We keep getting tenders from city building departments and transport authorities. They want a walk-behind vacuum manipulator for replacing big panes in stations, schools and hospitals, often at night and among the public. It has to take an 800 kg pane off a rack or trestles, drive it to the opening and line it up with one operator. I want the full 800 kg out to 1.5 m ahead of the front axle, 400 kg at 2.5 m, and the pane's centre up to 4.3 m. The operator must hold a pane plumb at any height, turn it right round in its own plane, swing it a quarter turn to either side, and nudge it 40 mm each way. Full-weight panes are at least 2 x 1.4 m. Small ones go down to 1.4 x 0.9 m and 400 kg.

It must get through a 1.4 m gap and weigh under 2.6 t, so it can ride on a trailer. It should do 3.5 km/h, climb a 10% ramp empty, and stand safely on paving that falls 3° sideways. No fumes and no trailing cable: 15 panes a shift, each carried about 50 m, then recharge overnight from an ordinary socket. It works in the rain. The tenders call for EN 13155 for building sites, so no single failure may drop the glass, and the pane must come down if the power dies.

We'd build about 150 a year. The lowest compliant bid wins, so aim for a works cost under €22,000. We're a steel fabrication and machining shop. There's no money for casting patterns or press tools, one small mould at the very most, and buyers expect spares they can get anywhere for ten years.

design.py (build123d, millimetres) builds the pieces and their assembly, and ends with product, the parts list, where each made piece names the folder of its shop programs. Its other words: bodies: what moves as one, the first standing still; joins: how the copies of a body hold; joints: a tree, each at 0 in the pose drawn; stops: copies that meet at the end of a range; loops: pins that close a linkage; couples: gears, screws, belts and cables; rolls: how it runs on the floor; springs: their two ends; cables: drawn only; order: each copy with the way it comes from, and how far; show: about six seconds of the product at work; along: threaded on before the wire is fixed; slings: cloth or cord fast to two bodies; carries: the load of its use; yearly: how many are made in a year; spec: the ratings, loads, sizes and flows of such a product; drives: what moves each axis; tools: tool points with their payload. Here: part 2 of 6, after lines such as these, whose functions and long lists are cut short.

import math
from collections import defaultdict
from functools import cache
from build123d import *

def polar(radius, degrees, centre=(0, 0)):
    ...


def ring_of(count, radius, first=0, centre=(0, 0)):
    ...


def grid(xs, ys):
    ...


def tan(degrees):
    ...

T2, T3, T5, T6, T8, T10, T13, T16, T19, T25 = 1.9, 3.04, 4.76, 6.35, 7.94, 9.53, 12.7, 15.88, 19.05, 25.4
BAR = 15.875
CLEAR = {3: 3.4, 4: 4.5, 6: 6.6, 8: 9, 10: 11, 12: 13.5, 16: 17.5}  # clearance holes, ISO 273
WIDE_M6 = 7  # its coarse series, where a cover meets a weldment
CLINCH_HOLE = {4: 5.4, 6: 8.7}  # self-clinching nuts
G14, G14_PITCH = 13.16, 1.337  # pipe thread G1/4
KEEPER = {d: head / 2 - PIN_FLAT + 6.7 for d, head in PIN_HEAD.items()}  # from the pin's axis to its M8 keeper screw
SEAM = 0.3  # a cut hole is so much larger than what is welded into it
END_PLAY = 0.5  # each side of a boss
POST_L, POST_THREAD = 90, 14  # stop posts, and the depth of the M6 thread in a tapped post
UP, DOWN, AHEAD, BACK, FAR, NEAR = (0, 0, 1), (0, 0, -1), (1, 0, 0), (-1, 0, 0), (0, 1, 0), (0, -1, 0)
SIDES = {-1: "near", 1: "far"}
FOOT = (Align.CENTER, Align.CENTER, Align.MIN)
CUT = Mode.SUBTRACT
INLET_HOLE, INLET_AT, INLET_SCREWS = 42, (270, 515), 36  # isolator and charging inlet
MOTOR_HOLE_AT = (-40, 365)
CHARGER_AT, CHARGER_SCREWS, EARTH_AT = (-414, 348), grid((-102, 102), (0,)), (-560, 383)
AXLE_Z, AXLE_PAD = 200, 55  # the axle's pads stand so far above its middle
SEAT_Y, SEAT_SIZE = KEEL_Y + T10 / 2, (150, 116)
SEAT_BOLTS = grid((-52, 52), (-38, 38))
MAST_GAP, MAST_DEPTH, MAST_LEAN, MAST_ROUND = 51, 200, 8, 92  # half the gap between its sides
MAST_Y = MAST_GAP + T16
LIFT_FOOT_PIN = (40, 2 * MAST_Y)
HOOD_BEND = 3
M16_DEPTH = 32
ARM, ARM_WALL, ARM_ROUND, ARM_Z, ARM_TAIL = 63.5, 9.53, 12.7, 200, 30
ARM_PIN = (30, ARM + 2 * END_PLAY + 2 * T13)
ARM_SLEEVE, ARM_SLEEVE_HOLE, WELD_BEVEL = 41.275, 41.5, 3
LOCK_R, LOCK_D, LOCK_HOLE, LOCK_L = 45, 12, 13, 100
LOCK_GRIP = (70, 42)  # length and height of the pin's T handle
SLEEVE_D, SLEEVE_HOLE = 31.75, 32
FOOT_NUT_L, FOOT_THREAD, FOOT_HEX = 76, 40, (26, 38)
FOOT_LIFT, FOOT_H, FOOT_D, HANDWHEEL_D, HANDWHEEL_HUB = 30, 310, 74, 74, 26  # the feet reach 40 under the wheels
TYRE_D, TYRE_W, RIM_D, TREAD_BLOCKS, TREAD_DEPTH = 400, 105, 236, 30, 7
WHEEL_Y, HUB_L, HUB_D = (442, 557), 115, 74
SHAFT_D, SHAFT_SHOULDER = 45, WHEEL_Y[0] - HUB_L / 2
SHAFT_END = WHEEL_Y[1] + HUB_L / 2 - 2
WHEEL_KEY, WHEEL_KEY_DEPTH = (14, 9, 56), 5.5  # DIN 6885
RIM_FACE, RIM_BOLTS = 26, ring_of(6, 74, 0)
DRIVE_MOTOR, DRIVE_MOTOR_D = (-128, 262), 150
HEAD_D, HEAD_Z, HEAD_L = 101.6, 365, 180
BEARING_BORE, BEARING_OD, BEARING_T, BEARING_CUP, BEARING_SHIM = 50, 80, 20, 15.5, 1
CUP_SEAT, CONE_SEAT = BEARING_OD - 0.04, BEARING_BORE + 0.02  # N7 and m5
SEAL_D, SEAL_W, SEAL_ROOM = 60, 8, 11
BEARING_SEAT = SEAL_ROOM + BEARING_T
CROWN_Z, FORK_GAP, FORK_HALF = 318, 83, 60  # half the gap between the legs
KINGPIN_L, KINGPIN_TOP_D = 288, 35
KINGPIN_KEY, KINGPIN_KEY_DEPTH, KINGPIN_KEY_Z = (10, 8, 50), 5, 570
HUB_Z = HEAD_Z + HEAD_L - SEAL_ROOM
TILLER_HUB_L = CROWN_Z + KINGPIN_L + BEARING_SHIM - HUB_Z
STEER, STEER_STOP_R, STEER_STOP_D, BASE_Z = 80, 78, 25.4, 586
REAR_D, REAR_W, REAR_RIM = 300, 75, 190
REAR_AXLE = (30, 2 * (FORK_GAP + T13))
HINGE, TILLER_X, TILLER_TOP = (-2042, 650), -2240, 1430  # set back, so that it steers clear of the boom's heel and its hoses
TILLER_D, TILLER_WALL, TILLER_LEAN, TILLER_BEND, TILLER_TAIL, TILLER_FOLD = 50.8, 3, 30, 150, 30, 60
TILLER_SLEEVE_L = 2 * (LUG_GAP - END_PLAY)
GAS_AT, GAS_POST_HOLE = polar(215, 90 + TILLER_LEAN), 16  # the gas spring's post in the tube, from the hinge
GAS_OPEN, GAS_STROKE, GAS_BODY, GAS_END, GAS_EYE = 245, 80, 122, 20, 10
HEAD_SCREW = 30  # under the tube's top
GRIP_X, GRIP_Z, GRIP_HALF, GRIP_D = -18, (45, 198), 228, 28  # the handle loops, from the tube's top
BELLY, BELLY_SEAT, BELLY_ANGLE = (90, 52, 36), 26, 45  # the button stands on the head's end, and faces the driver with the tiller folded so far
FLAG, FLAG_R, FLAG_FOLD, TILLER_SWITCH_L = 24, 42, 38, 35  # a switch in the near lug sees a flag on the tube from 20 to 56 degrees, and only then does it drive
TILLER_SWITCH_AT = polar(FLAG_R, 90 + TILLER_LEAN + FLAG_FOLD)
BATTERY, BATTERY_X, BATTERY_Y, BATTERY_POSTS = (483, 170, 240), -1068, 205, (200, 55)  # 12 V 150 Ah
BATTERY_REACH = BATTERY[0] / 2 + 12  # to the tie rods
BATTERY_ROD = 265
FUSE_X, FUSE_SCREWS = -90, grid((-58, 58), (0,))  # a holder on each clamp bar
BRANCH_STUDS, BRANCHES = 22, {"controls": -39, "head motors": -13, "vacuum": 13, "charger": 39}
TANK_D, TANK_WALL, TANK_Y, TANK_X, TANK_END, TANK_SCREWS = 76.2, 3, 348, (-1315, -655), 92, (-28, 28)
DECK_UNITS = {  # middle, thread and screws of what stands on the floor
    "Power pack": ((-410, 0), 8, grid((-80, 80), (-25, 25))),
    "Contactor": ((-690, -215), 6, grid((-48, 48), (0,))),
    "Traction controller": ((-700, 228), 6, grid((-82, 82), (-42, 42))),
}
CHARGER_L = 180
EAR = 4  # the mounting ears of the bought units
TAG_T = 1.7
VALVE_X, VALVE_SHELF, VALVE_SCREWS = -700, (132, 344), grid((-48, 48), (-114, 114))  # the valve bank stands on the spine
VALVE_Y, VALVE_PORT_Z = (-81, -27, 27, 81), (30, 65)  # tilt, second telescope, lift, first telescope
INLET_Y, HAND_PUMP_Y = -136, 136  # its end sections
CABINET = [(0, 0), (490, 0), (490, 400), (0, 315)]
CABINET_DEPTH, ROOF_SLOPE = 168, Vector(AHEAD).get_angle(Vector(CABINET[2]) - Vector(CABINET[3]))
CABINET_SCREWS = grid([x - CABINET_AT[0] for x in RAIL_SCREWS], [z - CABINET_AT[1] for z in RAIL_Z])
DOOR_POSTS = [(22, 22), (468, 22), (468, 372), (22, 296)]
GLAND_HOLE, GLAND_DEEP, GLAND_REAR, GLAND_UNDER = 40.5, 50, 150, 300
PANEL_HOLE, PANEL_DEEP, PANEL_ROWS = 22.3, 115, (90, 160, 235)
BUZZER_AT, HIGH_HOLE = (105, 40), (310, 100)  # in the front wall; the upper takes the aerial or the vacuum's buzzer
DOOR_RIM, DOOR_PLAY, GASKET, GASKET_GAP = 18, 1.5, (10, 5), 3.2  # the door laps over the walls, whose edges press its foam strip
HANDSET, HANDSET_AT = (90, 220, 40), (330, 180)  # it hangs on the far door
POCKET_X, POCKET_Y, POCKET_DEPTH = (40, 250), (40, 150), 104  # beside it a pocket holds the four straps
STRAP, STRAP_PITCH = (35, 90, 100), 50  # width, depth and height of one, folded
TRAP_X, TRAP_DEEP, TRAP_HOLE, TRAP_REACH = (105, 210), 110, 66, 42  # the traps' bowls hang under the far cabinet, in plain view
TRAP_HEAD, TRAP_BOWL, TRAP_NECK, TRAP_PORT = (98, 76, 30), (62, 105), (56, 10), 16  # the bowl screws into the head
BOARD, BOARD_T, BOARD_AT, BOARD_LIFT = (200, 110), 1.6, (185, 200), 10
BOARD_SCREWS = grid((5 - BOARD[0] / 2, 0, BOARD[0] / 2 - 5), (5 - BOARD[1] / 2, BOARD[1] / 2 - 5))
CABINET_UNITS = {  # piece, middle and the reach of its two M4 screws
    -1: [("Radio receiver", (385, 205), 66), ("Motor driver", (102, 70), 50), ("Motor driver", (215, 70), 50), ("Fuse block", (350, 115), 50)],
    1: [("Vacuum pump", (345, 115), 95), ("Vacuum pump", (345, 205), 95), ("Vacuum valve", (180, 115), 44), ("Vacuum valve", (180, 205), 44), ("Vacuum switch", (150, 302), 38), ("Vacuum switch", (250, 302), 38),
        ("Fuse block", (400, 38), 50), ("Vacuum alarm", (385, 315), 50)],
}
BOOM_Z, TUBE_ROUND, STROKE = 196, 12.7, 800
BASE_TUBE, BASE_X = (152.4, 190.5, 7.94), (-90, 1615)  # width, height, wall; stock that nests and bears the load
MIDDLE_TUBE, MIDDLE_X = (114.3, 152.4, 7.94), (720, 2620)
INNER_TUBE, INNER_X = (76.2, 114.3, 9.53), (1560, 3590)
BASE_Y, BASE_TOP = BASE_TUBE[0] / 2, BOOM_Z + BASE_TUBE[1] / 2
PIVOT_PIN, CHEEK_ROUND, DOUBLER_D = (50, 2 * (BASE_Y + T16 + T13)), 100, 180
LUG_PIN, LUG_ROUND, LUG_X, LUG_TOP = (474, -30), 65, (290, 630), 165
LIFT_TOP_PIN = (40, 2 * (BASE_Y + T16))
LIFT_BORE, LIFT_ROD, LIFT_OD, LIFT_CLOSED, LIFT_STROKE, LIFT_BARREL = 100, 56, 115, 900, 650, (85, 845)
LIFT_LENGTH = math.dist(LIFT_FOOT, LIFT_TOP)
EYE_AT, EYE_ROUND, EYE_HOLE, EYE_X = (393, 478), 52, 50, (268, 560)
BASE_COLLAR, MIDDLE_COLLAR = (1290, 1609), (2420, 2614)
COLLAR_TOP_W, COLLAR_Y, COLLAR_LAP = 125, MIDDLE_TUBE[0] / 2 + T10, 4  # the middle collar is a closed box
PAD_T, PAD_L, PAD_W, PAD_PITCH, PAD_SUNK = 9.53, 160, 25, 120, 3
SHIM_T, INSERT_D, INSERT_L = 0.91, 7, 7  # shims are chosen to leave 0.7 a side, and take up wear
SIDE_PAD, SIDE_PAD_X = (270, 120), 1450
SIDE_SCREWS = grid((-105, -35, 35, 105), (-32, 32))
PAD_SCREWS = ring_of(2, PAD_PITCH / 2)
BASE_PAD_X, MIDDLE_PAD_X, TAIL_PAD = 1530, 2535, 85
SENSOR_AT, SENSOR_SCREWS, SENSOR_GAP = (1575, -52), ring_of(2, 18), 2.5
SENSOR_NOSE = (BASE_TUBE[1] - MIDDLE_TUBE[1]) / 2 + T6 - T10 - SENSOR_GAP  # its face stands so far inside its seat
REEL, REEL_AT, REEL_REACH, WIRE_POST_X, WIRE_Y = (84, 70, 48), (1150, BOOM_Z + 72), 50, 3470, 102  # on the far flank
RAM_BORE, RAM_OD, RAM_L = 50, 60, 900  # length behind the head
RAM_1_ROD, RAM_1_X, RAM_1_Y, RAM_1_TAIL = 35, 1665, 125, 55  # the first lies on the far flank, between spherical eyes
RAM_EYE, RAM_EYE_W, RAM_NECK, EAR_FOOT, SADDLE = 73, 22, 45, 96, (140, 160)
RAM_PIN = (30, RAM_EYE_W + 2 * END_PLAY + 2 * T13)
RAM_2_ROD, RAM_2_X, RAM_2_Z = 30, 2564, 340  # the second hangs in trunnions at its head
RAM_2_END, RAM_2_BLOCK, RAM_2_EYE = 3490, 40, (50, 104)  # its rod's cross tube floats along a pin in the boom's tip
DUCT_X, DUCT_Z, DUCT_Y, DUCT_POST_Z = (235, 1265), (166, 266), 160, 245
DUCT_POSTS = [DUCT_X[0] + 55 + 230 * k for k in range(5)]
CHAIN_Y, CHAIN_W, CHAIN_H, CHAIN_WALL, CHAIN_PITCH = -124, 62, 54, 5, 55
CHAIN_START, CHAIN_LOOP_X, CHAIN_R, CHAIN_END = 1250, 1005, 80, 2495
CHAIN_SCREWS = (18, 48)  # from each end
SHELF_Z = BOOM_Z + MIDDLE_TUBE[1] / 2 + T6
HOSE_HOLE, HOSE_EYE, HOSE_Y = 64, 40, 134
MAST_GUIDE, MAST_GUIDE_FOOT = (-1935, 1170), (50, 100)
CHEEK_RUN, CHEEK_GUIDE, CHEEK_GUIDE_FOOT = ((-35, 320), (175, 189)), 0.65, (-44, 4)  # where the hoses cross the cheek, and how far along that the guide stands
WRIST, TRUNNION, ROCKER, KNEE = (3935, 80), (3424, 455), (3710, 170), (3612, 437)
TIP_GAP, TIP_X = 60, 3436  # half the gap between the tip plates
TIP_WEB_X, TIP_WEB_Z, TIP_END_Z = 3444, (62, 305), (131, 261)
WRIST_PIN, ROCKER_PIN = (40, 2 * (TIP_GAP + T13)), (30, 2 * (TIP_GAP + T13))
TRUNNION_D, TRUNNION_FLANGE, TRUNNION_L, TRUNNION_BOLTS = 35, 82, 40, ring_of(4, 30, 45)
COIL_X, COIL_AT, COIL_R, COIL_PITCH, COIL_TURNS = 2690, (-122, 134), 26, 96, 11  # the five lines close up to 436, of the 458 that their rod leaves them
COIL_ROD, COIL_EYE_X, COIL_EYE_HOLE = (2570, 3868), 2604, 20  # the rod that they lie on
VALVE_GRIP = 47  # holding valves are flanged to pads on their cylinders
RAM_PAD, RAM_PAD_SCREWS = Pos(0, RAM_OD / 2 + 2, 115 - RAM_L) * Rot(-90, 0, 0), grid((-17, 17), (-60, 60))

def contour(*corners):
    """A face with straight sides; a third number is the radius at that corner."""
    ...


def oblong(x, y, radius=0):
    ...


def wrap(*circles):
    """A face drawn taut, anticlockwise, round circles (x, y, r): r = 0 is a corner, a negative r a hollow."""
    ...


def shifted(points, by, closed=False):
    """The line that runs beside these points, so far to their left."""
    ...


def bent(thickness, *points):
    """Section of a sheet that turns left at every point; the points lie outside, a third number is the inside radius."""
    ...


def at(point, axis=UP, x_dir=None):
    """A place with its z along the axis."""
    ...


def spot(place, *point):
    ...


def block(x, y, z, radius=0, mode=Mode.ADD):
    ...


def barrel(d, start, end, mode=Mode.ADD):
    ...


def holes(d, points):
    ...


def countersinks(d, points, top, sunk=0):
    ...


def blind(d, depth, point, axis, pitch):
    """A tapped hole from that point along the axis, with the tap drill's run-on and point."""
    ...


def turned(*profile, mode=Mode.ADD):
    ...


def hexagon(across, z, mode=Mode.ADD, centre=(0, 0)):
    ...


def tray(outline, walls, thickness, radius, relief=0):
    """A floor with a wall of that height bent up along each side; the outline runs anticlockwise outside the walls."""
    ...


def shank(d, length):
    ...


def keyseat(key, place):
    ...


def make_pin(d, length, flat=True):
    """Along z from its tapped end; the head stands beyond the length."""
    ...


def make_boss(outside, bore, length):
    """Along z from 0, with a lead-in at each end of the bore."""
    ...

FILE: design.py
@cache
def make_arm_sleeve():
    """Its bevels take the welds, which are dressed flush."""
    r = ARM_SLEEVE / 2
    with BuildPart() as sleeve:
        add(make_boss(ARM_SLEEVE, ARM_PIN[0], ARM))
        for z, inward in ((0, WELD_BEVEL), (ARM, -WELD_BEVEL)):
            turned((r - WELD_BEVEL, z), (r + 1, z), (r + 1, z + inward), (r, z + inward), mode=CUT)
    return sleeve.part


@cache
def make_tube_cap():
    with BuildPart() as cap:
        with BuildSketch():
            RectangleRounded(ARM - 3, ARM - 3, ARM_ROUND - 2)
        extrude(amount=T5)
        holes(5, [(0, -20)])  # vent and drain
    return cap.part


@cache
def make_foot_nut():
    with BuildPart() as nut:
        turned((10, 0), (SLEEVE_D / 2, 0), (SLEEVE_D / 2, FOOT_NUT_L), (10.5, FOOT_NUT_L), (10.5, FOOT_THREAD), (10, FOOT_THREAD))
    return nut.part


@cache
def make_arm_pin():
    return make_pin(*ARM_PIN, flat=False)


@cache
def make_levelling_foot():
    with BuildPart() as foot:
        turned((0, 0), (FOOT_D / 2, 0), (FOOT_D / 2, 6), (16, 18), (10, 24), (10, FOOT_H - 1), (9, FOOT_H), (0, FOOT_H))
        hexagon(22, FOOT_HEX)
    return foot.part


@cache
def make_handwheel():
    rim = HANDWHEEL_D / 2 - 6
    with BuildPart() as wheel:
        Cylinder(14, HANDWHEEL_HUB, align=FOOT)
        with Locations((0, 0, HANDWHEEL_HUB - 2)):
            Torus(rim, 6)
        with Locations((0, 0, HANDWHEEL_HUB - 3)), PolarLocations(rim / 2, 3, 60):
            Box(rim, 8, 4)
        barrel(20, (0, 0, 0), (0, 0, HANDWHEEL_HUB - 4), CUT)
    return wheel.part


@cache
def make_lock_pin():
    r, (length, high) = LOCK_D / 2, LOCK_GRIP
    with BuildPart() as pin:
        turned((0, -LOCK_L), (r - 1.5, -LOCK_L), (r, 3 - LOCK_L), (r, 0), (10, 0), (10, 4), (r, 8), (r, high), (0, high))
        barrel(15, (-length / 2, 0, high), (length / 2, 0, high))
    return pin.part


# Drive axle and wheels
@cache
def make_transaxle():
    """Housing, differential, reduction gears, motor and brake, about the axle's middle."""
    x, z = DRIVE_MOTOR[0], DRIVE_MOTOR[1] - AXLE_Z
    end = SHAFT_SHOULDER - 4
    with BuildPart() as axle:
        barrel(90, (0, -end, 0), (0, end, 0))
        extrude(Plane.XZ * wrap((0, 0, 100), (x, z, 82)), -110)
        barrel(150, (0, 110, 0), (0, 150, 0))
        barrel(DRIVE_MOTOR_D, (x, 0, z), (x, -170, z))
        barrel(120, (x, -170, z), (x, -220, z))
        block((x - 35, x + 35), (MOTOR_HOLE_AT[0] - 35, MOTOR_HOLE_AT[0] + 35), (z + 60, z + 120), 6)
        for side in SIDES:
            block((-70, 70), (side * SEAT_Y - 54, side * SEAT_Y + 54), (20, AXLE_PAD), 10)
            barrel(60.1, (0, side * (end - 80), 0), (0, side * end, 0), CUT)
            barrel(72, (0, side * (end - 30.1), 0), (0, side * (end - 19.9), 0), CUT)
            for bolt in SEAT_BOLTS:
                barrel(12, (bolt[0], side * SEAT_Y + bolt[1], AXLE_PAD), (bolt[0], side * SEAT_Y + bolt[1], AXLE_PAD - 24), CUT)
    return axle.part


def wheel_key(y):
    return at((0, SHAFT_D / 2 - WHEEL_KEY_DEPTH, y), FAR, UP)


@cache
def make_half_shaft():
    end, r = SHAFT_SHOULDER - 4, SHAFT_D / 2
    with BuildPart() as shaft:
        turned((0, end - 79), (30, end - 79), (30, end - 30), (35, end - 30), (35, end - 20), (30, end - 20), (30, SHAFT_SHOULDER), (r, SHAFT_SHOULDER), (r, SHAFT_END - 1), (r - 1, SHAFT_END), (0, SHAFT_END))
        blind(16, M16_DEPTH, (0, 0, SHAFT_END), DOWN, 2)
        for y in WHEEL_Y:
            keyseat(WHEEL_KEY, wheel_key(y))
    return shaft.part


@cache
def make_front_tyre():
    r, half, bead = TYRE_D / 2, TYRE_W / 2, RIM_D / 2 - 8
    with BuildPart() as tyre:
        turned((bead, 8 - half), (bead + 8, 8 - half), (bead + 32, -half, 30), (r, -half, 22), (r, half, 22), (bead + 32, half, 30), (bead + 8, half - 8), (bead, half - 8))
        for z in (-17, 11):
            turned((r - TREAD_DEPTH, z), (r + 1, z), (r + 1, z + 6), (r - TREAD_DEPTH, z + 6), mode=CUT)
        for hand, first in ((-1, 0), (1, 0.5)):
            with BuildSketch(Plane.XZ, mode=Mode.PRIVATE) as notch:
                Polygon((r + 1, hand * 15), (r - TREAD_DEPTH - 1, hand * 15), (r - TREAD_DEPTH - 3, hand * (half - 14)), (r - 26, hand * (half + 1)), (r + 1, hand * (half + 1)), align=None)
            groove = extrude(notch.sketch, 5, both=True, mode=Mode.PRIVATE)
            with PolarLocations(0, TREAD_BLOCKS, 360 / TREAD_BLOCKS * first):
                add(groove, mode=CUT)
    return tyre.part


@cache
def make_front_rim():
    r, half, hub = RIM_D / 2, TYRE_W / 2 - 8, HUB_D / 2
    with BuildPart() as rim:
        turned((SHAFT_D / 2 + 0.02, -HUB_L / 2), (hub, -HUB_L / 2), (hub, RIM_FACE - 14), (r - 14, RIM_FACE - 14), (r - 14, -half - 5), (r, -half - 5), (r, -half), (r - 8, -half), (r - 8, half), (r, half), (r, half + 5),
               (r - 12, half + 5, 4), (r - 18, RIM_FACE, 5), (hub + 6, RIM_FACE, 5), (hub, HUB_L / 2, 4), (SHAFT_D / 2 + 0.02, HUB_L / 2))
        block((-WHEEL_KEY[0] / 2, WHEEL_KEY[0] / 2), (0, SHAFT_D / 2 + 3.8), (-HUB_L, HUB_L), mode=CUT)
        holes(30, ring_of(6, 78, 30))
        holes(10, RIM_BOLTS)
    return rim.part


def rim_bead():
    """The rib that keys the rear tyre to its rim."""
    return [(REAR_RIM / 2 + out, z) for out, z in ((0, -12), (8, -12), (8, 12), (0, 12))]


@cache
def make_rear_tyre():
    r, half = REAR_D / 2, REAR_W / 2
    with BuildPart() as tyre:
        turned((REAR_RIM / 2, -half), (r, -half, 18), (r, half, 18), (REAR_RIM / 2, half), *rim_bead()[::-1])
        for z in (-13, 8):
            turned((r - 5, z), (r + 1, z), (r + 1, z + 5), (r - 5, z + 5), mode=CUT)
    return tyre.part


@cache
def make_rear_rim():
    r, half, hub = REAR_RIM / 2, REAR_W / 2, FORK_GAP / 2 - 0.25
    with BuildPart() as rim:
        turned((15, -hub), (36, -hub), (36, -6, 5), (r - 8, -6, 5), (r - 8, -half), (r, -half), *rim_bead(), (r, half), (r - 8, half), (r - 8, 6, 5), (36, 6, 5), (36, hub), (15, hub))
    return rim.part


# Steering
@cache
def make_steering_head():
    seat, r = CUP_SEAT / 2, HEAD_D / 2
    with BuildPart() as head:
        turned((seat + 0.6, 0), (r, 0), (r, HEAD_L), (seat + 0.6, HEAD_L), (seat, HEAD_L - 0.6), (seat, HEAD_L - BEARING_SEAT), (r - BAR, HEAD_L - BEARING_SEAT), (r - BAR, BEARING_SEAT), (seat, BEARING_SEAT), (seat, 0.6))
    return head.part


@cache
def make_bearing_cup():
    with BuildPart() as cup:
        turned((33.9, 0), (BEARING_OD / 2, 0, 1), (BEARING_OD / 2, BEARING_CUP), (38.3, BEARING_CUP))
    return cup.part


@cache
def make_bearing_cone():
    bore = BEARING_BORE / 2
    with BuildPart() as cone:
        turned((bore, 0), (29, 0), (29, 3), (34.71, 3), (38.26, BEARING_CUP), (32.5, BEARING_CUP + 1), (32.5, BEARING_T), (bore, BEARING_T, 1))
    return cone.part


@cache
def make_shaft_seal():
    lip, rim = SEAL_D / 2, BEARING_OD / 2
    with BuildPart() as seal:
        turned((lip + 1.8, 0), (rim, 0), (rim, SEAL_W), (rim - 2.6, SEAL_W), (rim - 2.6, 2.2), (lip + 2.8, 2.2), (lip + 2.8, SEAL_W - 0.4), (lip + 1.8, SEAL_W - 0.4), (lip, 5.8), (lip + 1.6, 2.2))
    return seal.part


def kingpin_key():
    return at((KINGPIN_TOP_D / 2 - KINGPIN_KEY_DEPTH, 0, KINGPIN_KEY_Z - CROWN_Z), AHEAD, UP)


@cache
def make_kingpin():
    r, top, collar, neck = CONE_SEAT / 2, KINGPIN_TOP_D / 2 - 0.02, HEAD_Z + SEAL_ROOM - CROWN_Z, HUB_Z - 3 - CROWN_Z
    with BuildPart() as pin:
        turned((0, 0), (r, 0), (r, T19), (SEAL_D / 2, T19), (SEAL_D / 2, collar - 2), (SEAL_D / 2 - 1, collar), (r, collar), (r, neck - 1), (r - 1, neck), (top, neck), (top, KINGPIN_L - 1), (top - 1, KINGPIN_L), (0, KINGPIN_L))
        blind(16, M16_DEPTH, (0, 0, KINGPIN_L), DOWN, 2)
        keyseat(KINGPIN_KEY, kingpin_key())
    return pin.part


@cache
def make_fork_crown():
    with BuildPart() as crown:
        block((-FORK_HALF, FORK_HALF), (-FORK_GAP, FORK_GAP), (0, T19))
        Hole((BEARING_BORE + SEAM) / 2)
    return crown.part


@cache
def make_fork_leg():
    top = CROWN_Z + T19 + 8 - REAR_D / 2
    with BuildPart() as leg:
        extrude(wrap((0, 0, 40), (FORK_HALF - 2, top - 8, 8), (2 - FORK_HALF, top - 8, 8)), T13)
        holes(REAR_AXLE[0], [(0, 0)])
        holes(8, [polar(KEEPER[30], 90)])
    return leg.part


@cache
def make_rear_axle():
    return make_pin(*REAR_AXLE)


@cache
def make_tiller_hub():
    r, bore = SEAL_D / 2, KINGPIN_TOP_D / 2
    with BuildPart() as hub:
        turned((bore + 0.6, 0), (r - 1, 0), (r, 2), (r, TILLER_HUB_L), (bore, TILLER_HUB_L), (bore, 0.6))
        block((0, bore + 3.3), (-KINGPIN_KEY[0] / 2, KINGPIN_KEY[0] / 2), (0, TILLER_HUB_L), mode=CUT)
    return hub.part


@cache
def make_tiller_base():
    end = STEER - math.degrees(END_PLAY / STEER_STOP_R)
    with BuildPart() as base:
        extrude(wrap((0, 0, STEER_STOP_R + 28), (-100, 42, 12), (-100, -42, 12)), T13)
        with BuildSketch():
            SlotArc(CenterArc((0, 0), STEER_STOP_R, -end, 2 * end, mode=Mode.PRIVATE), STEER_STOP_D + 2 * END_PLAY)
            Circle((SEAL_D + SEAM) / 2)
        extrude(amount=T13, mode=CUT)
    return base.part


def tiller_stops():
    """From the hinge: the post that the tiller leans on upright, and the one that it folds down to."""
    beside = (TILLER_D + BAR) / 2
    return [polar(beside, TILLER_LEAN, polar(50, 90 + TILLER_LEAN)), polar(beside, 180 + TILLER_LEAN + TILLER_FOLD, polar(42, 90 + TILLER_LEAN + TILLER_FOLD))]


@cache
def make_tiller_lug():
    foot, (upper, lower) = BASE_Z + T13 - HINGE[1], tiller_stops()
    with BuildPart() as lug:
        extrude(wrap((-38, foot, 0), (28, foot, 0), (*upper, 21), (*TILLER_SWITCH_AT, 16), (*lower, 17)), T13)
        holes(16.5, [(0, 0)])
        holes(12, [TILLER_SWITCH_AT])
        holes(BAR + SEAM, tiller_stops())
    return lug.part


@cache
def make_tiller_tube():
    """About its hinge."""
    x, top = TILLER_X - HINGE[0], TILLER_TOP - HINGE[1]
    with BuildPart() as tube:
        with BuildLine(Plane.XZ) as path:
            FilletPolyline(polar(-TILLER_TAIL, 90 + TILLER_LEAN), (x, -x / tan(TILLER_LEAN)), (x, top), radius=TILLER_BEND)
        with BuildSketch(Plane((x, 0, top))):
            Circle(TILLER_D / 2)
            Circle(TILLER_D / 2 - TILLER_WALL, mode=CUT)
        sweep(path=path.line)
        barrel(SLEEVE_HOLE, (0, -TILLER_D, 0), (0, TILLER_D, 0), CUT)
        barrel(GAS_POST_HOLE, (GAS_AT[0], -TILLER_D, GAS_AT[1]), (GAS_AT[0], TILLER_D, GAS_AT[1]), CUT)
        barrel(CLEAR[8], (x, 0, top - HEAD_SCREW), (x - TILLER_D, 0, top - HEAD_SCREW), CUT)
    return tube.part


@cache
def make_tiller_flag():
    with BuildPart() as flag:
        with BuildSketch():
            RectangleRounded(FLAG - 6, FLAG, 2)
        extrude(amount=T5)
    return flag.part


@cache
def make_tiller_sleeve():
    return make_boss(SLEEVE_D, 16.5, TILLER_SLEEVE_L)


@cache
def make_tiller_stop():
    return make_post(POST_L)


@cache
def make_tiller_post():
    return make_post((POST_L + TILLER_D) / 2)


def gas_eye(x, toward):
    barrel(16, (x, 0, -GAS_EYE / 2), (x, 0, GAS_EYE / 2))
    block(sorted((x, x + toward * GAS_END)), (-6, 6), (-GAS_EYE / 2, GAS_EYE / 2))
    holes(8.1, [(x, 0)])


@cache
def make_gas_spring_tube():
    """Along x from its eye."""
    with BuildPart() as tube:
        barrel(18, (GAS_END, 0, 0), (GAS_END + GAS_BODY, 0, 0))
        barrel(8.2, (GAS_END + 6, 0, 0), (GAS_END + GAS_BODY, 0, 0), CUT)
        gas_eye(0, 1)
    return tube.part


def gas_length():
    return math.dist(GAS_AT, tiller_stops()[1])


@cache
def make_gas_spring_rod():
    with BuildPart() as rod:
        barrel(8, (gas_length() - GAS_OPEN + GAS_END + 8 + GAS_STROKE, 0, 0), (gas_length() - GAS_END, 0, 0))
        gas_eye(gas_length(), -1)
    return rod.part


def belly_place():
    x, z = polar(BELLY_SEAT, 180 - BELLY_ANGLE, (GRIP_X, GRIP_Z[1]))
    return at((x, 0, z), (x - GRIP_X, 0, z - GRIP_Z[1]), FAR)


@cache
def make_tiller_head():
    low, high = GRIP_Z
    upper, lower = (polar(end * BELLY[1] / 2, 90 - BELLY_ANGLE, polar(BELLY_SEAT, 180 - BELLY_ANGLE, (GRIP_X, high))) for end in (1, -1))
    with BuildPart() as head:
        barrel(TILLER_D - 2 * TILLER_WALL - 0.2, (0, 0, -60), (0, 0, 0))
        extrude(Plane.XZ * contour((-30, 0), (25, 0), (25, 60, 40), (GRIP_X + 28, high + 22, 18), upper, lower, (lower[0], 50, 40)), 55, both=True)
        with BuildLine(Plane.YZ.offset(GRIP_X)) as loop:
            FilletPolyline((-GRIP_HALF, low), (GRIP_HALF, low), (GRIP_HALF, high), (-GRIP_HALF, high), radius=70, close=True)
        with BuildSketch(Plane.XZ):
            with Locations((GRIP_X, low)):
                Circle(GRIP_D / 2)
        sweep(path=loop.wire())
        barrel(8, (0, 0, -HEAD_SCREW), (-30, 0, -HEAD_SCREW), CUT)
    return head.part


@cache
def make_thumb_wheel():
    with BuildPart() as wheel:
        extrude(wrap((0, 0, 27), (0, 34, 10)), 44)
        fillet(wheel.edges().filter_by(Axis.Z, reverse=True), 5)
        Hole(GRIP_D / 2)
    return wheel.part


@cache
def make_belly_button():
    with BuildPart() as button:
        block((-BELLY[0] / 2, BELLY[0] / 2), (-BELLY[1] / 2, BELLY[1] / 2), (0, BELLY[2]), 14)
        fillet(button.edges().group_by(Axis.Z)[-1], 8)
    return button.part


# Supply, hydraulics and vacuum
def case(length, width, height, screws, d, radius=5):
    """The case of a bought unit, on a base with holes for its screws."""
    reach, across = (max(abs(point[k]) for point in screws) + 1.3 * d for k in (0, 1))
    block((-length / 2, length / 2), (-width / 2, width / 2), (0, height), radius)
    block((-reach, reach), (-across, across), (0, EAR), 3)
    holes(CLEAR[d], screws)


def studs(d, points, z, high=12):
    for point in points:
        barrel(d, (*point, z), (*point, z + high))


@cache
def make_battery():
    x, y, z = BATTERY[0] / 2, BATTERY[1] / 2, BATTERY[2]
    with BuildPart() as battery:
        block((2 - x, x - 2), (2 - y, y - 2), (0, z - 28), 6)
        block((-x, x), (-y, y), (z - 28, z), 8)
        studs(18, grid((-BATTERY_POSTS[0], BATTERY_POSTS[0]), (BATTERY_POSTS[1],)), z)
    return battery.part


@cache
def make_battery_stop():
    x, y = BATTERY[0] / 2, BATTERY[1] / 2
    with BuildPart() as stop:
        extrude(contour((x - 30, y), (x, y, 3), (x, -y, 3), (x - 30, -y), (x - 30, -y - 12, 3), (x + 28, -y - 12, 6), (x + 28, y + 12, 6), (x - 30, y + 12, 3)), T10)
        holes(8, [(BATTERY_REACH, 0)])
    return stop.part


@cache
def make_battery_rod():
    with BuildPart() as rod:
        shank(8, BATTERY_ROD)
    return rod.part


@cache
def make_battery_bar():
    with BuildPart() as bar:
        block((-BATTERY_REACH - 16, BATTERY_REACH + 16), (-20, 20), (0, T10), 6)
        holes(CLEAR[8], ring_of(2, BATTERY_REACH))
        holes(6, [(FUSE_X + x, y) for x, y in FUSE_SCREWS])
    return bar.part


@cache
def make_main_fuse():
    with BuildPart() as fuse:
        case(96, 34, 26, FUSE_SCREWS, 6)
        studs(14, ring_of(2, 31), 26)
    return fuse.part


@cache
def make_branch_fuses():
    with BuildPart() as fuses:
        case(84, 102, 22, FUSE_SCREWS, 6)
        studs(12, grid((-BRANCH_STUDS, BRANCH_STUDS), BRANCHES.values()), 22)
    return fuses.part


@cache
def make_earth_tag():
    with BuildPart() as tag:
        extrude(wrap((0, 0, 5), (12, -2.5, 0), (12, 2.5, 0)), TAG_T)
        barrel(5.5, (10, 0, 2.8), (18, 0, 2.8))
        barrel(3.8, (10, 0, 2.8), (18, 0, 2.8), CUT)
        Hole(3.2)
    return tag.part


@cache
def make_isolator():
    with BuildPart() as switch:
        case(50, 50, 22, ring_of(2, INLET_SCREWS), 6, 12)
        block((-7, 7), (-30, 30), (22, 44), 5)
        barrel(INLET_HOLE - 1, (0, 0, 0), (0, 0, -40))
        studs(12, ring_of(2, 12, 90), -52)
        studs(7, ring_of(2, 14), -52)
    return switch.part


@cache
def make_charging_inlet():
    with BuildPart() as inlet:
        case(52, 52, 30, ring_of(2, INLET_SCREWS), 6, 22)
        barrel(INLET_HOLE - 1, (0, 0, 0), (0, 0, -36))
    return inlet.part


@cache
def make_contactor():
    with BuildPart() as contactor:
        case(72, 56, 95, DECK_UNITS["Contactor"][2], 6)
        studs(14, ring_of(2, 20), 95)
    return contactor.part


@cache
def make_traction_controller():
    with BuildPart() as controller:
        case(144, 104, 56, DECK_UNITS["Traction controller"][2], 6)
        studs(14, grid((-52, -26, 0, 26, 52), (-32,)), 56)
        block((-30, 30), (16, 40), (56, 70), 3)
    return controller.part


@cache
def make_charger():
    with BuildPart() as charger:
        case(CHARGER_L, 80, 140, CHARGER_SCREWS, 6)
        for y in range(-30, 31, 12):
            block((15 - CHARGER_L / 2, CHARGER_L / 2 - 15), (y - 2, y + 2), (140, 156))
    return charger.part


@cache
def make_power_pack():
    with BuildPart() as pack:
        case(124, 70, 180, DECK_UNITS["Power pack"][2], 8)
        barrel(127, (0, -35, 115), (0, -235, 115))
        studs(14, grid((-20, 20), (-200,)), 170, 22)
    return pack.part


@cache
def make_oil_tank():
    with BuildPart() as tank:
        extrude(Plane.XZ.offset(-35) * oblong((-62, 62), (10, 280), 25), -240)
        studs(44, [(0, 220)], 280, 26)
    return tank.part


@cache
def make_valve_bank():
    with BuildPart() as bank:
        case(76, 330, 90, VALVE_SCREWS, 8, 2)
        for y in VALVE_Y:
            block((-35, 35), (y - 23, y + 23), (90, 140), 3)
            barrel(44, (-105, y, 116), (105, y, 116))
            for x in (-62, 62):
                block((x - 14, x + 14), (y - 14, y + 14), (130, 170), 3)
            for z in VALVE_PORT_Z:
                barrel(19, (-58, y, z), (0, y, z))
        studs(44, [(0, INLET_Y)], 90, 80)  # the flow valve's coil
        studs(40, [(0, HAND_PUMP_Y)], 90, 60)
        barrel(22, (-20, HAND_PUMP_Y, 140), (150, HAND_PUMP_Y, 225))
    return bank.part


@cache
def make_tank_tube():
    with BuildPart() as tube:
        Cylinder(TANK_D / 2, TANK_X[1] - TANK_X[0], align=FOOT)
        Hole(TANK_D / 2 - TANK_WALL)
    return tube.part


@cache
def make_tank_end():
    half = TANK_END / 2
    with BuildPart() as end:
        block((-half, half), (-half, half), (0, T13), 4)
        holes(G14, [(0, 0)])
        for x in TANK_SCREWS:
            blind(6, 11, (x, -half, T13 / 2), FAR, 1)
    return end.part


@cache
def make_tank_plug():
    with BuildPart() as plug:
        shank(G14, 12)
        Cylinder(9, 3, align=FOOT)
        hexagon(6, (-4, 3), CUT)
    return plug.part


# Cabinets
def unit_screws(centre, reach):
    return ring_of(2, reach, 0, centre)


@cache
def make_near_cabinet():
    return make_cabinet(-1)


@cache
def make_far_cabinet():
    return make_cabinet(1)

def make_cabinet(side):
    # The slits at the corners of cabinet and door are welded shut before painting
    with BuildPart() as cabinet:
        tray([(x, y and y + 2 * T3 / polar(1, ROOF_SLOPE)[0]) for x, y in CABINET], (CABINET_DEPTH, CABINET_DEPTH, 0, CABINET_DEPTH), T3, T3)
        holes(CLEAR[8], CABINET_SCREWS)
        holes(CLEAR[6], DOOR_POSTS)
        for _, centre, reach in CABINET_UNITS[side]:
            holes(CLINCH_HOLE[4], unit_screws(centre, reach))
        barrel(GLAND_HOLE, (0, GLAND_REAR, GLAND_DEEP), (T3, GLAND_REAR, GLAND_DEEP), CUT)
        barrel(GLAND_HOLE, (GLAND_UNDER, 0, GLAND_DEEP), (GLAND_UNDER, T3, GLAND_DEEP), CUT)
        for y in PANEL_ROWS:
            barrel(PANEL_HOLE, (0, y, PANEL_DEEP), (T3, y, PANEL_DEEP), CUT)
        barrel(PANEL_HOLE, (CABINET[1][0], *HIGH_HOLE), (CABINET[1][0] - T3, *HIGH_HOLE), CUT)
        if side < 0:
            holes(3, [(BOARD_AT[0] + x, BOARD_AT[1] + y) for x, y in BOARD_SCREWS])
            barrel(PANEL_HOLE, (CABINET[1][0], *BUZZER_AT), (CABINET[1][0] - T3, *BUZZER_AT), CUT)
        else:
            for x in TRAP_X:
                floor = at((x, 0, TRAP_DEEP), NEAR)
                wall_holes(TRAP_HOLE, floor, [(0, 0)], T3)
                wall_holes(CLEAR[4], floor, ring_of(2, TRAP_REACH), T3)
            mirror(about=Plane.XY, mode=Mode.REPLACE)
    return cabinet.part


@cache
def make_cabinet_roof():
    half = ((CABINET[1][0] - 2 * T3) / polar(1, ROOF_SLOPE)[0] - T3 * tan(ROOF_SLOPE)) / 2 - 0.05
    with BuildPart() as roof:
        extrude(contour((-half, 0, 4), (half, 0, 4), (half, CABINET_DEPTH - T3), (-half, CABINET_DEPTH - T3)), T3)
    return roof.part


@cache
def make_cabinet_door():
    return make_door(-1)


@cache
def make_far_door():
    return make_door(1)


def make_door(side):
    """From its outer face inward."""
    with BuildPart() as door:
        tray(shifted(CABINET, -DOOR_PLAY - T2, closed=True), [DOOR_RIM] * 4, T2, T2, relief=2)
        holes(WIDE_M6, DOOR_POSTS)
        if side < 0:
            mirror(about=Plane.XY, mode=Mode.REPLACE)
    return door.part


@cache
def make_door_gasket():
    with BuildPart() as gasket:
        with BuildSketch():
            add(contour(*shifted(CABINET, T2 - DOOR_PLAY, closed=True)))
            add(contour(*shifted(CABINET, T2 - DOOR_PLAY + GASKET[0], closed=True)), mode=CUT)
        extrude(amount=GASKET[1])
    return gasket.part


@cache
def make_strap_pocket():
    """From its outer face inward. It is open at the top, and drains through the slits at its corners."""
    (left, right), (low, high) = POCKET_X, POCKET_Y
    with BuildPart() as pocket:
        tray([(left, low), (right, low), (right, high), (left, high)], (POCKET_DEPTH, POCKET_DEPTH, 0, POCKET_DEPTH), T2, T2, relief=2)
    return pocket.part


@cache
def make_strap():
    """Stowed, with its ratchet and its padded edge hook on top."""
    width, depth, high = STRAP
    with BuildPart() as strap:
        extrude(Plane.YZ * oblong((-depth / 2, depth / 2), (0, high), 14), width / 2, both=True)
        extrude(Plane.YZ * wrap((-24, high + 12, 20), (-30, high + 100, 8)), width / 2 + 5, both=True)
        extrude(Plane.YZ * bent(6, (depth / 2, high + 40), (depth / 2, high + 90, 4), (2, high + 90, 4), (2, high - 10)), width / 2 + 5, both=True)
    return strap.part


@cache
def make_handset():
    """Seven proportional rockers, a button to grip, two to release, and a stop button."""
    width, length, high = HANDSET
    with BuildPart() as handset:
        block((-width / 2, width / 2), (-length / 2, length / 2), (0, high), 14)
        fillet(handset.edges().group_by(Axis.Z)[-1], 6)
        for k in range(7):
            block((-28, 28), (20 * k - 94, 20 * k - 80), (high, high + 6), 3)
        studs(16, grid((-26, 0, 26), (52,)), high, 5)
        studs(30, [(0, 84)], high, 18)
    return handset.part


@cache
def make_door_post():
    return make_post(CABINET_DEPTH - T3 + GASKET_GAP, both=True)


def make_post(length, both=False):
    with BuildPart() as post:
        Cylinder(BAR / 2, length, align=FOOT)
        blind(6, POST_THREAD, (0, 0, length), DOWN, 1)
        if both:
            blind(6, POST_THREAD, (0, 0, 0), UP, 1)
    return post.part


@cache
def make_gland():
    with BuildPart() as gland:
        hexagon(46, (0, 6))
        turned((0, -12), (20, -12), (20, 0), (22, 0), (22, 18, 4), (0, 18))
        Hole(16.5)
    return gland.part


@cache
def make_control_board():
    with BuildPart() as board:
        Box(*BOARD, BOARD_T, align=FOOT)
        holes(3.2, BOARD_SCREWS)
    return board.part


@cache
def make_standoff():
    with BuildPart() as standoff:
        hexagon(5.5, (0, BOARD_LIFT))
        shank(3, 6)
        barrel(3, (0, 0, BOARD_LIFT), (0, 0, BOARD_LIFT - 6), CUT)
    return standoff.part


@cache
def make_module(length, width, height, reach):
    with BuildPart() as module:
        case(length, width, height, ring_of(2, reach), 4, 4)
        block((12 - length / 2, length / 2 - 12), (-8, 8), (height, height + 10), 2)
    return module.part


@cache
def make_water_trap():
    """Its head stands on z = 0."""
    length, width, high = TRAP_HEAD
    with BuildPart() as head:
        block((-length / 2, length / 2), (-width / 2, width / 2), (0, high), 12)
        studs(14, ring_of(2, TRAP_PORT), high, 10)
        barrel(TRAP_NECK[0], (0, 0, 0), (0, 0, TRAP_NECK[1] + 1), CUT)
        for point in ring_of(2, TRAP_REACH):
            barrel(4, (*point, 0), (*point, 10), CUT)
    return head.part


@cache
def make_trap_bowl():
    r, low, neck, top = TRAP_BOWL[0] / 2, -TRAP_BOWL[1], TRAP_NECK[0] / 2, TRAP_NECK[1]
    with BuildPart() as bowl:
        turned((0, low - 22), (4, low - 22), (4, low - 14), (9, low - 14), (9, low), (r, low, 14), (r, 0), (neck, 0), (neck, top),
               (neck - 3, top), (neck - 3, -3), (r - 2.5, -7), (r - 2.5, low + 2.5, 11.5), (0, low + 2.5))
    return bowl.part


@cache
def make_vacuum_pump():
    with BuildPart() as pump:
        case(170, 60, 12, ring_of(2, 95), 4)
        barrel(66, (-85, 0, 44), (20, 0, 44))
        block((15, 85), (-38, 38), (10, 112), 10)
    return pump.part


@cache
def make_panel_part(*front):
    """For a 22.3 panel hole, IEC 60947-5-1."""
    with BuildPart() as part:
        turned((0, -42), (10, -42), (10, -16), (11, -16), (11, 0), *front)
    return part.part


# Boom tubes
def faces_of(tube, x, out=0):
    """Places on a tube's four faces at x, each with its z outward and its x along the boom."""
    y, z = tube[0] / 2 + out, tube[1] / 2 + out
    return {come: at((x, come[1] * y, BOOM_Z + come[2] * z), come) for come in (UP, DOWN, NEAR, FAR)}


def pair(width):
    """Across a sliding face of that width: two pads at the edges of its flat."""
    y = width / 2 - TUBE_ROUND - PAD_W / 2
    return -y, y


def pad_places(tube, x, slider):
    """The first four lie on top and underneath."""
    return [place * Pos(0, y) for come, place in faces_of(tube, x).items() for y in pair(slider[0] if come[2] else slider[1])]


def side_pad_places():
    return [faces_of(BASE_TUBE, SIDE_PAD_X)[come] for come in (NEAR, FAR)]


def reel_place():
    return at((REEL_AT[0], BASE_Y, REEL_AT[1]), FAR)


def wall_holes(d, place, points, wall):
    for point in points:
        barrel(d, spot(place, *point, 0), spot(place, *point, -wall - 1), CUT)


def boom_tube(tube, x):
    for size, mode in ((0, Mode.ADD), (tube[2], CUT)):
        section = oblong((size - tube[0] / 2, tube[0] / 2 - size), (BOOM_Z + size - tube[1] / 2, BOOM_Z + tube[1] / 2 - size), TUBE_ROUND - size)
        extrude(Plane.YZ.offset(x[0]) * section, x[1] - x[0], mode=mode)


@cache
def make_base_tube():
    with BuildPart() as tube:
        boom_tube(BASE_TUBE, BASE_X)
        for place in pad_places(BASE_TUBE, BASE_PAD_X, MIDDLE_TUBE)[:4]:
            wall_holes(CLEAR[6], place, PAD_SCREWS, BASE_TUBE[2])
        for place in side_pad_places():
            wall_holes(CLEAR[6], place, SIDE_SCREWS, BASE_TUBE[2])
        wall_holes(4, reel_place(), ring_of(2, REEL_REACH), BASE_TUBE[2])
    return tube.part


@cache
def make_middle_tube():
    with BuildPart() as tube:
        boom_tube(MIDDLE_TUBE, MIDDLE_X)
        for place in pad_places(MIDDLE_TUBE, MIDDLE_X[0] + TAIL_PAD, MIDDLE_TUBE):
            wall_holes(6, place, PAD_SCREWS, MIDDLE_TUBE[2])
        for place in pad_places(MIDDLE_TUBE, MIDDLE_PAD_X, INNER_TUBE):
            wall_holes(CLEAR[6], place, PAD_SCREWS, MIDDLE_TUBE[2])
    return tube.part


@cache
def make_inner_tube():
    with BuildPart() as tube:
        boom_tube(INNER_TUBE, INNER_X)
        for place in pad_places(INNER_TUBE, INNER_X[0] + TAIL_PAD, INNER_TUBE):
            wall_holes(6, place, PAD_SCREWS, INNER_TUBE[2])
    return tube.part


@cache
def make_boom_end():
    with BuildPart() as end:
        with BuildSketch():
            RectangleRounded(BASE_TUBE[0] - 6, BASE_TUBE[1] - 6, TUBE_ROUND - 3)
        extrude(amount=T6)
        holes(10, [(0, -68)])  # drain
    return end.part


@cache
def make_cheek():
    with BuildPart() as cheek:
        extrude(wrap((0, 0, CHEEK_ROUND), (215, 170, 8), (50, 262, 20), (-66, 214, 82), (-112, 122, 66)), T16)
        Hole(PIVOT_PIN[0] / 2)
        holes(CLEAR[8], ring_of(2, 65, 90))  # to clamp it for boring
    return cheek.part


@cache
def make_doubler():
    with BuildPart() as doubler:
        Cylinder(DOUBLER_D / 2, T13, align=FOOT)
        Hole(PIVOT_PIN[0] / 2)
        holes(8, [(KEEPER[50], 0)])
    return doubler.part


@cache
def make_lift_lug():
    with BuildPart() as lug:
        extrude(wrap((*LUG_PIN, LUG_ROUND), (LUG_X[1] - 10, LUG_TOP - 55, 10), (LUG_X[1] - 10, LUG_TOP - 10, 10), (LUG_X[0] + 10, LUG_TOP - 10, 10), (LUG_X[0] + 10, LUG_TOP - 55, 10)), T16)
        holes(LIFT_TOP_PIN[0], [LUG_PIN])
        holes(8, [polar(KEEPER[40], 90, LUG_PIN)])
    return lug.part


@cache
def make_lifting_eye():
    with BuildPart() as eye:
        extrude(wrap((EYE_X[0], BASE_TOP, 0), (EYE_X[1], BASE_TOP, 0), (*EYE_AT, EYE_ROUND)), T19)
        holes(EYE_HOLE, [EYE_AT])
    return eye.part


@cache
def make_base_collar_side():
    return make_collar(BASE_COLLAR, SIDE_PAD_X, BASE_TUBE[1] - 2 * TUBE_ROUND - 2, SIDE_SCREWS)


@cache
def make_base_collar_top():
    return make_collar(BASE_COLLAR, BASE_PAD_X, COLLAR_TOP_W, pad_screws(MIDDLE_TUBE[0]), [(SENSOR_AT[0] - BASE_PAD_X + x, -SENSOR_AT[1]) for x, _ in SENSOR_SCREWS])


@cache
def make_middle_collar():
    return make_collar(MIDDLE_COLLAR, MIDDLE_PAD_X, MIDDLE_TUBE[0], pad_screws(INNER_TUBE[0]), thickness=T10)


@cache
def make_middle_collar_side():
    """It rises to carry the second cylinder's trunnion."""
    (rear, front), half = MIDDLE_COLLAR, MIDDLE_TUBE[1] / 2
    with BuildPart() as side:
        extrude(wrap((rear, BOOM_Z - half - COLLAR_LAP, 0), (front, BOOM_Z - half - COLLAR_LAP, 0), (RAM_2_X, RAM_2_Z, front - RAM_2_X), (rear + 10, BOOM_Z + half + T10, 10)), T10)
        holes(CLEAR[6], [(MIDDLE_PAD_X + x, BOOM_Z + z) for x, z in pad_screws(INNER_TUBE[1])])
        holes(TRUNNION_D, [(RAM_2_X, RAM_2_Z)])
        holes(8, [(RAM_2_X + x, RAM_2_Z + z) for x, z in TRUNNION_BOLTS])
    return side.part


def pad_screws(width):
    return grid([x for x, _ in PAD_SCREWS], pair(width))


def make_collar(span, middle, width, screws, tapped=(), thickness=T6):
    """About the middle of its pads."""
    with BuildPart() as collar:
        block((span[0] - middle, span[1] - middle), (-width / 2, width / 2), (0, thickness), 4)
        holes(CLEAR[6], screws)
        if tapped:
            holes(6, tapped)
    return collar.part


@cache
def make_collar_strap():
    with BuildPart() as strap:
        block((-85, 85), (-10, 10), (0, T6), 3)
    return strap.part


@cache
def make_mouth_pad():
    return make_pad((PAD_L, PAD_W), PAD_SCREWS)


@cache
def make_side_pad():
    return make_pad(SIDE_PAD, SIDE_SCREWS)


@cache
def make_tail_pad():
    return make_pad((PAD_L, PAD_W), PAD_SCREWS, sunk=True)


def make_pad(size, screws, sunk=False):
    with BuildPart() as pad:
        with BuildSketch():
            RectangleRounded(*size, 4)
        extrude(amount=PAD_T)
        if sunk:
            countersinks(6, screws, PAD_T, PAD_SUNK)
        else:
            holes(INSERT_D, screws)
    return pad.part


@cache
def make_pad_shim():
    return make_shim((PAD_L, PAD_W), PAD_SCREWS)


@cache
def make_side_shim():
    return make_shim(SIDE_PAD, SIDE_SCREWS)


def make_shim(size, screws):
    with BuildPart() as shim:
        with BuildSketch():
            RectangleRounded(*size, 4)
        extrude(amount=SHIM_T)
        holes(CLEAR[6], screws)
    return shim.part


@cache
def make_boom_switch():
    with BuildPart() as switch:
        block((-28, 50), (-12, 12), (0, 14), 2)
        block((46, 76), (-12, 12), (-SENSOR_NOSE, 30), 3)
        holes(CLEAR[6], SENSOR_SCREWS)
    return switch.part


# Cylinders and their ears
def pad_threads(pad, screws):
    return [thread(6, 1, spot(pad, *point, 0), spot(pad, *point, -9)) for point in screws]


def valve_holes(pad, screws):
    for point in screws:
        barrel(CLEAR[6], spot(pad, *point, 0), spot(pad, *point, VALVE_GRIP), CUT)
        barrel(11, spot(pad, *point, VALVE_GRIP), spot(pad, *point, VALVE_GRIP + 3), CUT)


@cache
def make_lift_barrel():
    low, high = LIFT_BARREL
    with BuildPart() as part:
        barrel(80, (0, END_PLAY - MAST_GAP, 0), (0, MAST_GAP - END_PLAY, 0))
        block((-30, 30), (-35, 35), (0, low))
        turned((0, low), (LIFT_OD / 2, low, 6), (LIFT_OD / 2, high - 40), (LIFT_OD / 2 + 4, high - 40), (LIFT_OD / 2 + 4, high, 3), (0, high))
        block((50, 105), (-35, 35), (low + 75, low + 175), 4)  # counterbalance valve and pressure sensor
        barrel(14, (78, 0, low + 170), (78, 0, high - 70))
        block((50, 90), (-14, 14), (high - 85, high - 55), 4)
        barrel(LIFT_BORE, (0, 0, low + 25), (0, 0, low + 65 + LIFT_STROKE), CUT)
        barrel(LIFT_ROD + 0.1, (0, 0, low + 25), (0, 0, high), CUT)
        barrel(LIFT_FOOT_PIN[0], (0, -MAST_GAP, 0), (0, MAST_GAP, 0), CUT)
    return part.part


@cache
def make_lift_rod():
    piston, half = LIFT_BARREL[0] + 25 + LIFT_LENGTH - LIFT_CLOSED, BASE_Y - END_PLAY
    with BuildPart() as rod:
        barrel(LIFT_BORE - 0.1, (0, 0, piston), (0, 0, piston + 40))
        barrel(LIFT_ROD, (0, 0, piston), (0, 0, LIFT_LENGTH))
        barrel(76, (0, -half, LIFT_LENGTH), (0, half, LIFT_LENGTH))
        barrel(LIFT_TOP_PIN[0], (0, -half, LIFT_LENGTH), (0, half, LIFT_LENGTH), CUT)
    return rod.part


def ram_tube(rod):
    """Along z, with its head at 0."""
    barrel(RAM_OD, (0, 0, -RAM_L), (0, 0, 20))
    block((-24, 24), (10, RAM_OD / 2 + 2), (30 - RAM_L, 200 - RAM_L))
    wall_holes(6, RAM_PAD, RAM_PAD_SCREWS, 8)
    barrel(RAM_BORE, (0, 0, 15 - RAM_L), (0, 0, 55 + STROKE - RAM_L), CUT)
    barrel(rod + 0.1, (0, 0, 15 - RAM_L), (0, 0, RAM_2_BLOCK), CUT)


def ram_rod(rod, end):
    piston, r = 15 + STROKE - RAM_L, RAM_BORE / 2 - 0.05
    turned((0, piston), (r, piston), (r, piston + 40), (rod / 2, piston + 40), (rod / 2, end), (0, end))


def ram_eye(z, neck):
    extrude(Plane.YZ * Pos(0, z) * Rot(0, 0, 90 if neck > z else -90) * wrap((0, 0, RAM_EYE / 2), (abs(neck - z), -20, 0), (abs(neck - z), 20, 0)), RAM_EYE_W / 2, both=True)
    barrel(RAM_PIN[0], (-RAM_EYE_W, 0, z), (RAM_EYE_W, 0, z), CUT)


@cache
def make_first_telescope_barrel():
    with BuildPart() as part:
        ram_tube(RAM_1_ROD)
        ram_eye(-RAM_L - RAM_1_TAIL, -RAM_L)
    return part.part


@cache
def make_first_telescope_rod():
    reach = MIDDLE_PAD_X - RAM_1_X
    with BuildPart() as rod:
        ram_rod(RAM_1_ROD, reach - RAM_NECK)
        ram_eye(reach, reach - RAM_NECK)
    return rod.part


@cache
def make_telescope_barrel():
    half = MIDDLE_TUBE[0] / 2 - 1
    with BuildPart() as part:
        block((-half, half), (-RAM_2_BLOCK, RAM_2_BLOCK), (-RAM_2_BLOCK, RAM_2_BLOCK), 12)
        ram_tube(RAM_2_ROD)
        for side in SIDES:
            barrel(TRUNNION_D, (side * half, 0, 0), (side * (COLLAR_Y - TRUNNION_L - 1), 0, 0), CUT)
    return part.part


@cache
def make_telescope_valve():
    r = RAM_OD / 2
    with BuildPart() as valve:
        block((-26, 26), (r + 2, r + 52), (30 - RAM_L, 200 - RAM_L), 3)
        barrel(12, (0, r + 10, 190 - RAM_L), (0, r + 10, -50))
        barrel(18, (0, r + 0.2, -56), (0, r + 20, -56))
        for x in (-13, 13):
            barrel(19, (x, r + 32, 10 - RAM_L), (x, r + 32, 40 - RAM_L))
        for z in (80, 150):
            barrel(24, (0, r + 40, z - RAM_L), (0, r + 74, z - RAM_L))
        valve_holes(RAM_PAD, RAM_PAD_SCREWS)
    return valve.part


@cache
def make_telescope_rod():
    reach, (d, length) = RAM_2_END - RAM_2_X, RAM_2_EYE
    with BuildPart() as rod:
        ram_rod(RAM_2_ROD, reach)
        barrel(d, (-length / 2, 0, reach), (length / 2, 0, reach))
        barrel(ROCKER_PIN[0], (-length / 2, 0, reach), (length / 2, 0, reach), CUT)
    return rod.part


@cache
def make_cylinder_saddle():
    with BuildPart() as saddle:
        with BuildSketch():
            RectangleRounded(*SADDLE, 15)
        extrude(amount=T10)
    return saddle.part


@cache
def make_cylinder_ear():
    return make_ram_ear(BASE_Y + T10)


@cache
def make_rod_ear():
    return make_ram_ear(COLLAR_Y)


def make_ram_ear(foot):
    """About its pin."""
    with BuildPart() as ear:
        extrude(wrap((-EAR_FOOT / 2, foot - RAM_1_Y, 0), (EAR_FOOT / 2, foot - RAM_1_Y, 0), (0, 0, RAM_EYE / 2)), T13)
        Hole(RAM_PIN[0] / 2)
        holes(8, [(0, KEEPER[30])])
    return ear.part


@cache
def make_cylinder_pin():
    return make_pin(*RAM_PIN)


@cache
def make_wire_post():
    return make_post(WIRE_Y - TIP_GAP - T13)


# Duct and chain
@cache
def make_duct_post():
    return make_post(DUCT_Y - T2 - BASE_Y)


@cache
def make_hose_duct():
    mouth = -BASE_Y - T16 - 1
    with BuildPart() as duct:
        extrude(Plane.YZ.offset(DUCT_X[0]) * bent(T2, (-BASE_Y - 2, DUCT_Z[1]), (-DUCT_Y, DUCT_Z[1], HOOD_BEND), (-DUCT_Y, DUCT_Z[0], HOOD_BEND), (mouth, DUCT_Z[0])), DUCT_X[1] - DUCT_X[0])
        for x in DUCT_POSTS:
            barrel(WIDE_M6, (x, -DUCT_Y, DUCT_POST_Z), (x, T2 - DUCT_Y, DUCT_POST_Z), CUT)
        for x in CHAIN_SCREWS:
            barrel(CLINCH_HOLE[6], (CHAIN_START - x, CHAIN_Y, DUCT_Z[1]), (CHAIN_START - x, CHAIN_Y, DUCT_Z[1] - T2), CUT)
    return duct.part


@cache
def make_chain_shelf():
    with BuildPart() as shelf:
        block((CHAIN_END - 66, CHAIN_END), (CHAIN_Y - CHAIN_W / 2 - 4, -COLLAR_Y), (0, T6), 3)
        holes(6, [(CHAIN_END - x, CHAIN_Y) for x in CHAIN_SCREWS])
    return shelf.part


@cache
def make_mast_guide():
    return make_hose_guide(MAST_Y + CHAIN_Y, MAST_GUIDE_FOOT)


@cache
def make_cheek_guide():
    return make_hose_guide(BASE_Y + T16 - HOSE_Y, CHEEK_GUIDE_FOOT)


def make_hose_guide(level, foot):
    """About its hole."""
    with BuildPart() as guide:
        extrude(wrap((foot[0], level, 0), (foot[1], level, 0), (0, 0, HOSE_EYE)), T6)
        Hole(HOSE_HOLE / 2)
    return guide.part


@cache
def make_coil_rod():
    return make_post(COIL_ROD[1] - COIL_ROD[0])


@cache
def make_coil_eye():
    return make_coil_lug(COLLAR_Y, COIL_EYE_HOLE, 17)


@cache
def make_coil_ear():
    return make_coil_lug(TIP_GAP + T13, CLEAR[6], 12)


def make_coil_lug(foot, hole, radius):
    with BuildPart() as lug:
        extrude(wrap((0, 0, radius), (-COIL_AT[0] - foot, -12, 0), (-COIL_AT[0] - foot, 12, 0)), T6)
        Hole(hole / 2)
    return lug.part


def chain_line():
    """Corners of the chain's middle line with their radii: along the duct, round the loop, and sagging to the shelf."""
    low, end, back = DUCT_Z[1] + CHAIN_H / 2, SHELF_Z + CHAIN_H / 2, CHAIN_LOOP_X - CHAIN_R
    return [(CHAIN_START, low), (back, low, CHAIN_R), (back, low + 2 * CHAIN_R + 14, CHAIN_R), (CHAIN_END - 160, end, 900), (CHAIN_END, end)]


@cache
def make_cable_chain():
    corners, half, high = chain_line(), CHAIN_W / 2, CHAIN_H / 2
    with BuildLine() as path:
        FilletPolyline(*[corner[:2] for corner in corners], radius=[corner[2] for corner in corners[1:-1]])
    wire = path.wire()
    count = round(wire.length / CHAIN_PITCH)
    shares = [(high + (wire.length - 2 * high) * k / count) / wire.length for k in range(count + 1)]
    pins = [wire @ share for share in shares]
    links = [Location(((a + b) / 2), math.degrees(math.atan2((b - a).Y, (b - a).X))) for a, b in zip(pins, pins[1:])]
    with BuildSketch() as band:
        with Locations(*pins):
            Circle(high)
        with Locations(*links):
            Rectangle(CHAIN_PITCH - 10, CHAIN_H - 10)
        with Locations(*pins):
            Circle(6, mode=CUT)
    with BuildPart() as chain:
        for x, y in (corners[0], corners[-1]):
            block((x - 60, x - 4), (y - high, y - high + CHAIN_WALL), (-half, half))
            with Locations(*[at((x - back, y - high + CHAIN_WALL, 0), FAR) for back in CHAIN_SCREWS]):
                CounterSinkHole(CLEAR[6] / 2, 6.72, CHAIN_WALL, 90)
        with BuildSketch():
            with Locations(*[Location(wire @ share, math.degrees(math.atan2((wire % share).Y, (wire % share).X))) for share in shares[2:-2]]):
                with Locations((0, high - 3), (0, 3 - high)):
                    Rectangle(16, 2.5)
        extrude(amount=half - 1, both=True)
        extrude([Pos(0, 0, z) * band.face() for z in (-half, half - CHAIN_WALL)], CHAIN_WALL)
    return chain.part


# Boom tip and tilt linkage
@cache
def make_tip_plate():
    with BuildPart() as plate:
        extrude(wrap((TIP_X + 5, 50, 5), (*WRIST, 55), (3812, 215, -10), (3590, 385, -30), (*TRUNNION, 52), (TIP_X - 60, 310, -60)), T13)
        holes(WRIST_PIN[0], [WRIST])
        holes(ROCKER_PIN[0], [ROCKER, (RAM_2_END, RAM_2_Z)])
        holes(TRUNNION_D, [TRUNNION])
        holes(8, [polar(KEEPER[40], 180, WRIST), polar(KEEPER[30], 180, ROCKER), (RAM_2_END + KEEPER[30], RAM_2_Z), *[(TRUNNION[0] + x, TRUNNION[1] + z) for x, z in TRUNNION_BOLTS]])
    return plate.part


@cache
def make_tip_web():
    with BuildPart() as web:
        block((-TIP_GAP, TIP_GAP), TIP_WEB_Z, (0, T19))
        with BuildSketch():
            with Locations((0, BOOM_Z)):
                RectangleRounded(INNER_TUBE[0] + SEAM, INNER_TUBE[1] + SEAM, TUBE_ROUND)
        extrude(amount=T19, mode=CUT)
    return web.part


@cache
def make_tip_end():
    with BuildPart() as end:
        block((-TIP_GAP, TIP_GAP), TIP_END_Z, (0, T13))
    return end.part
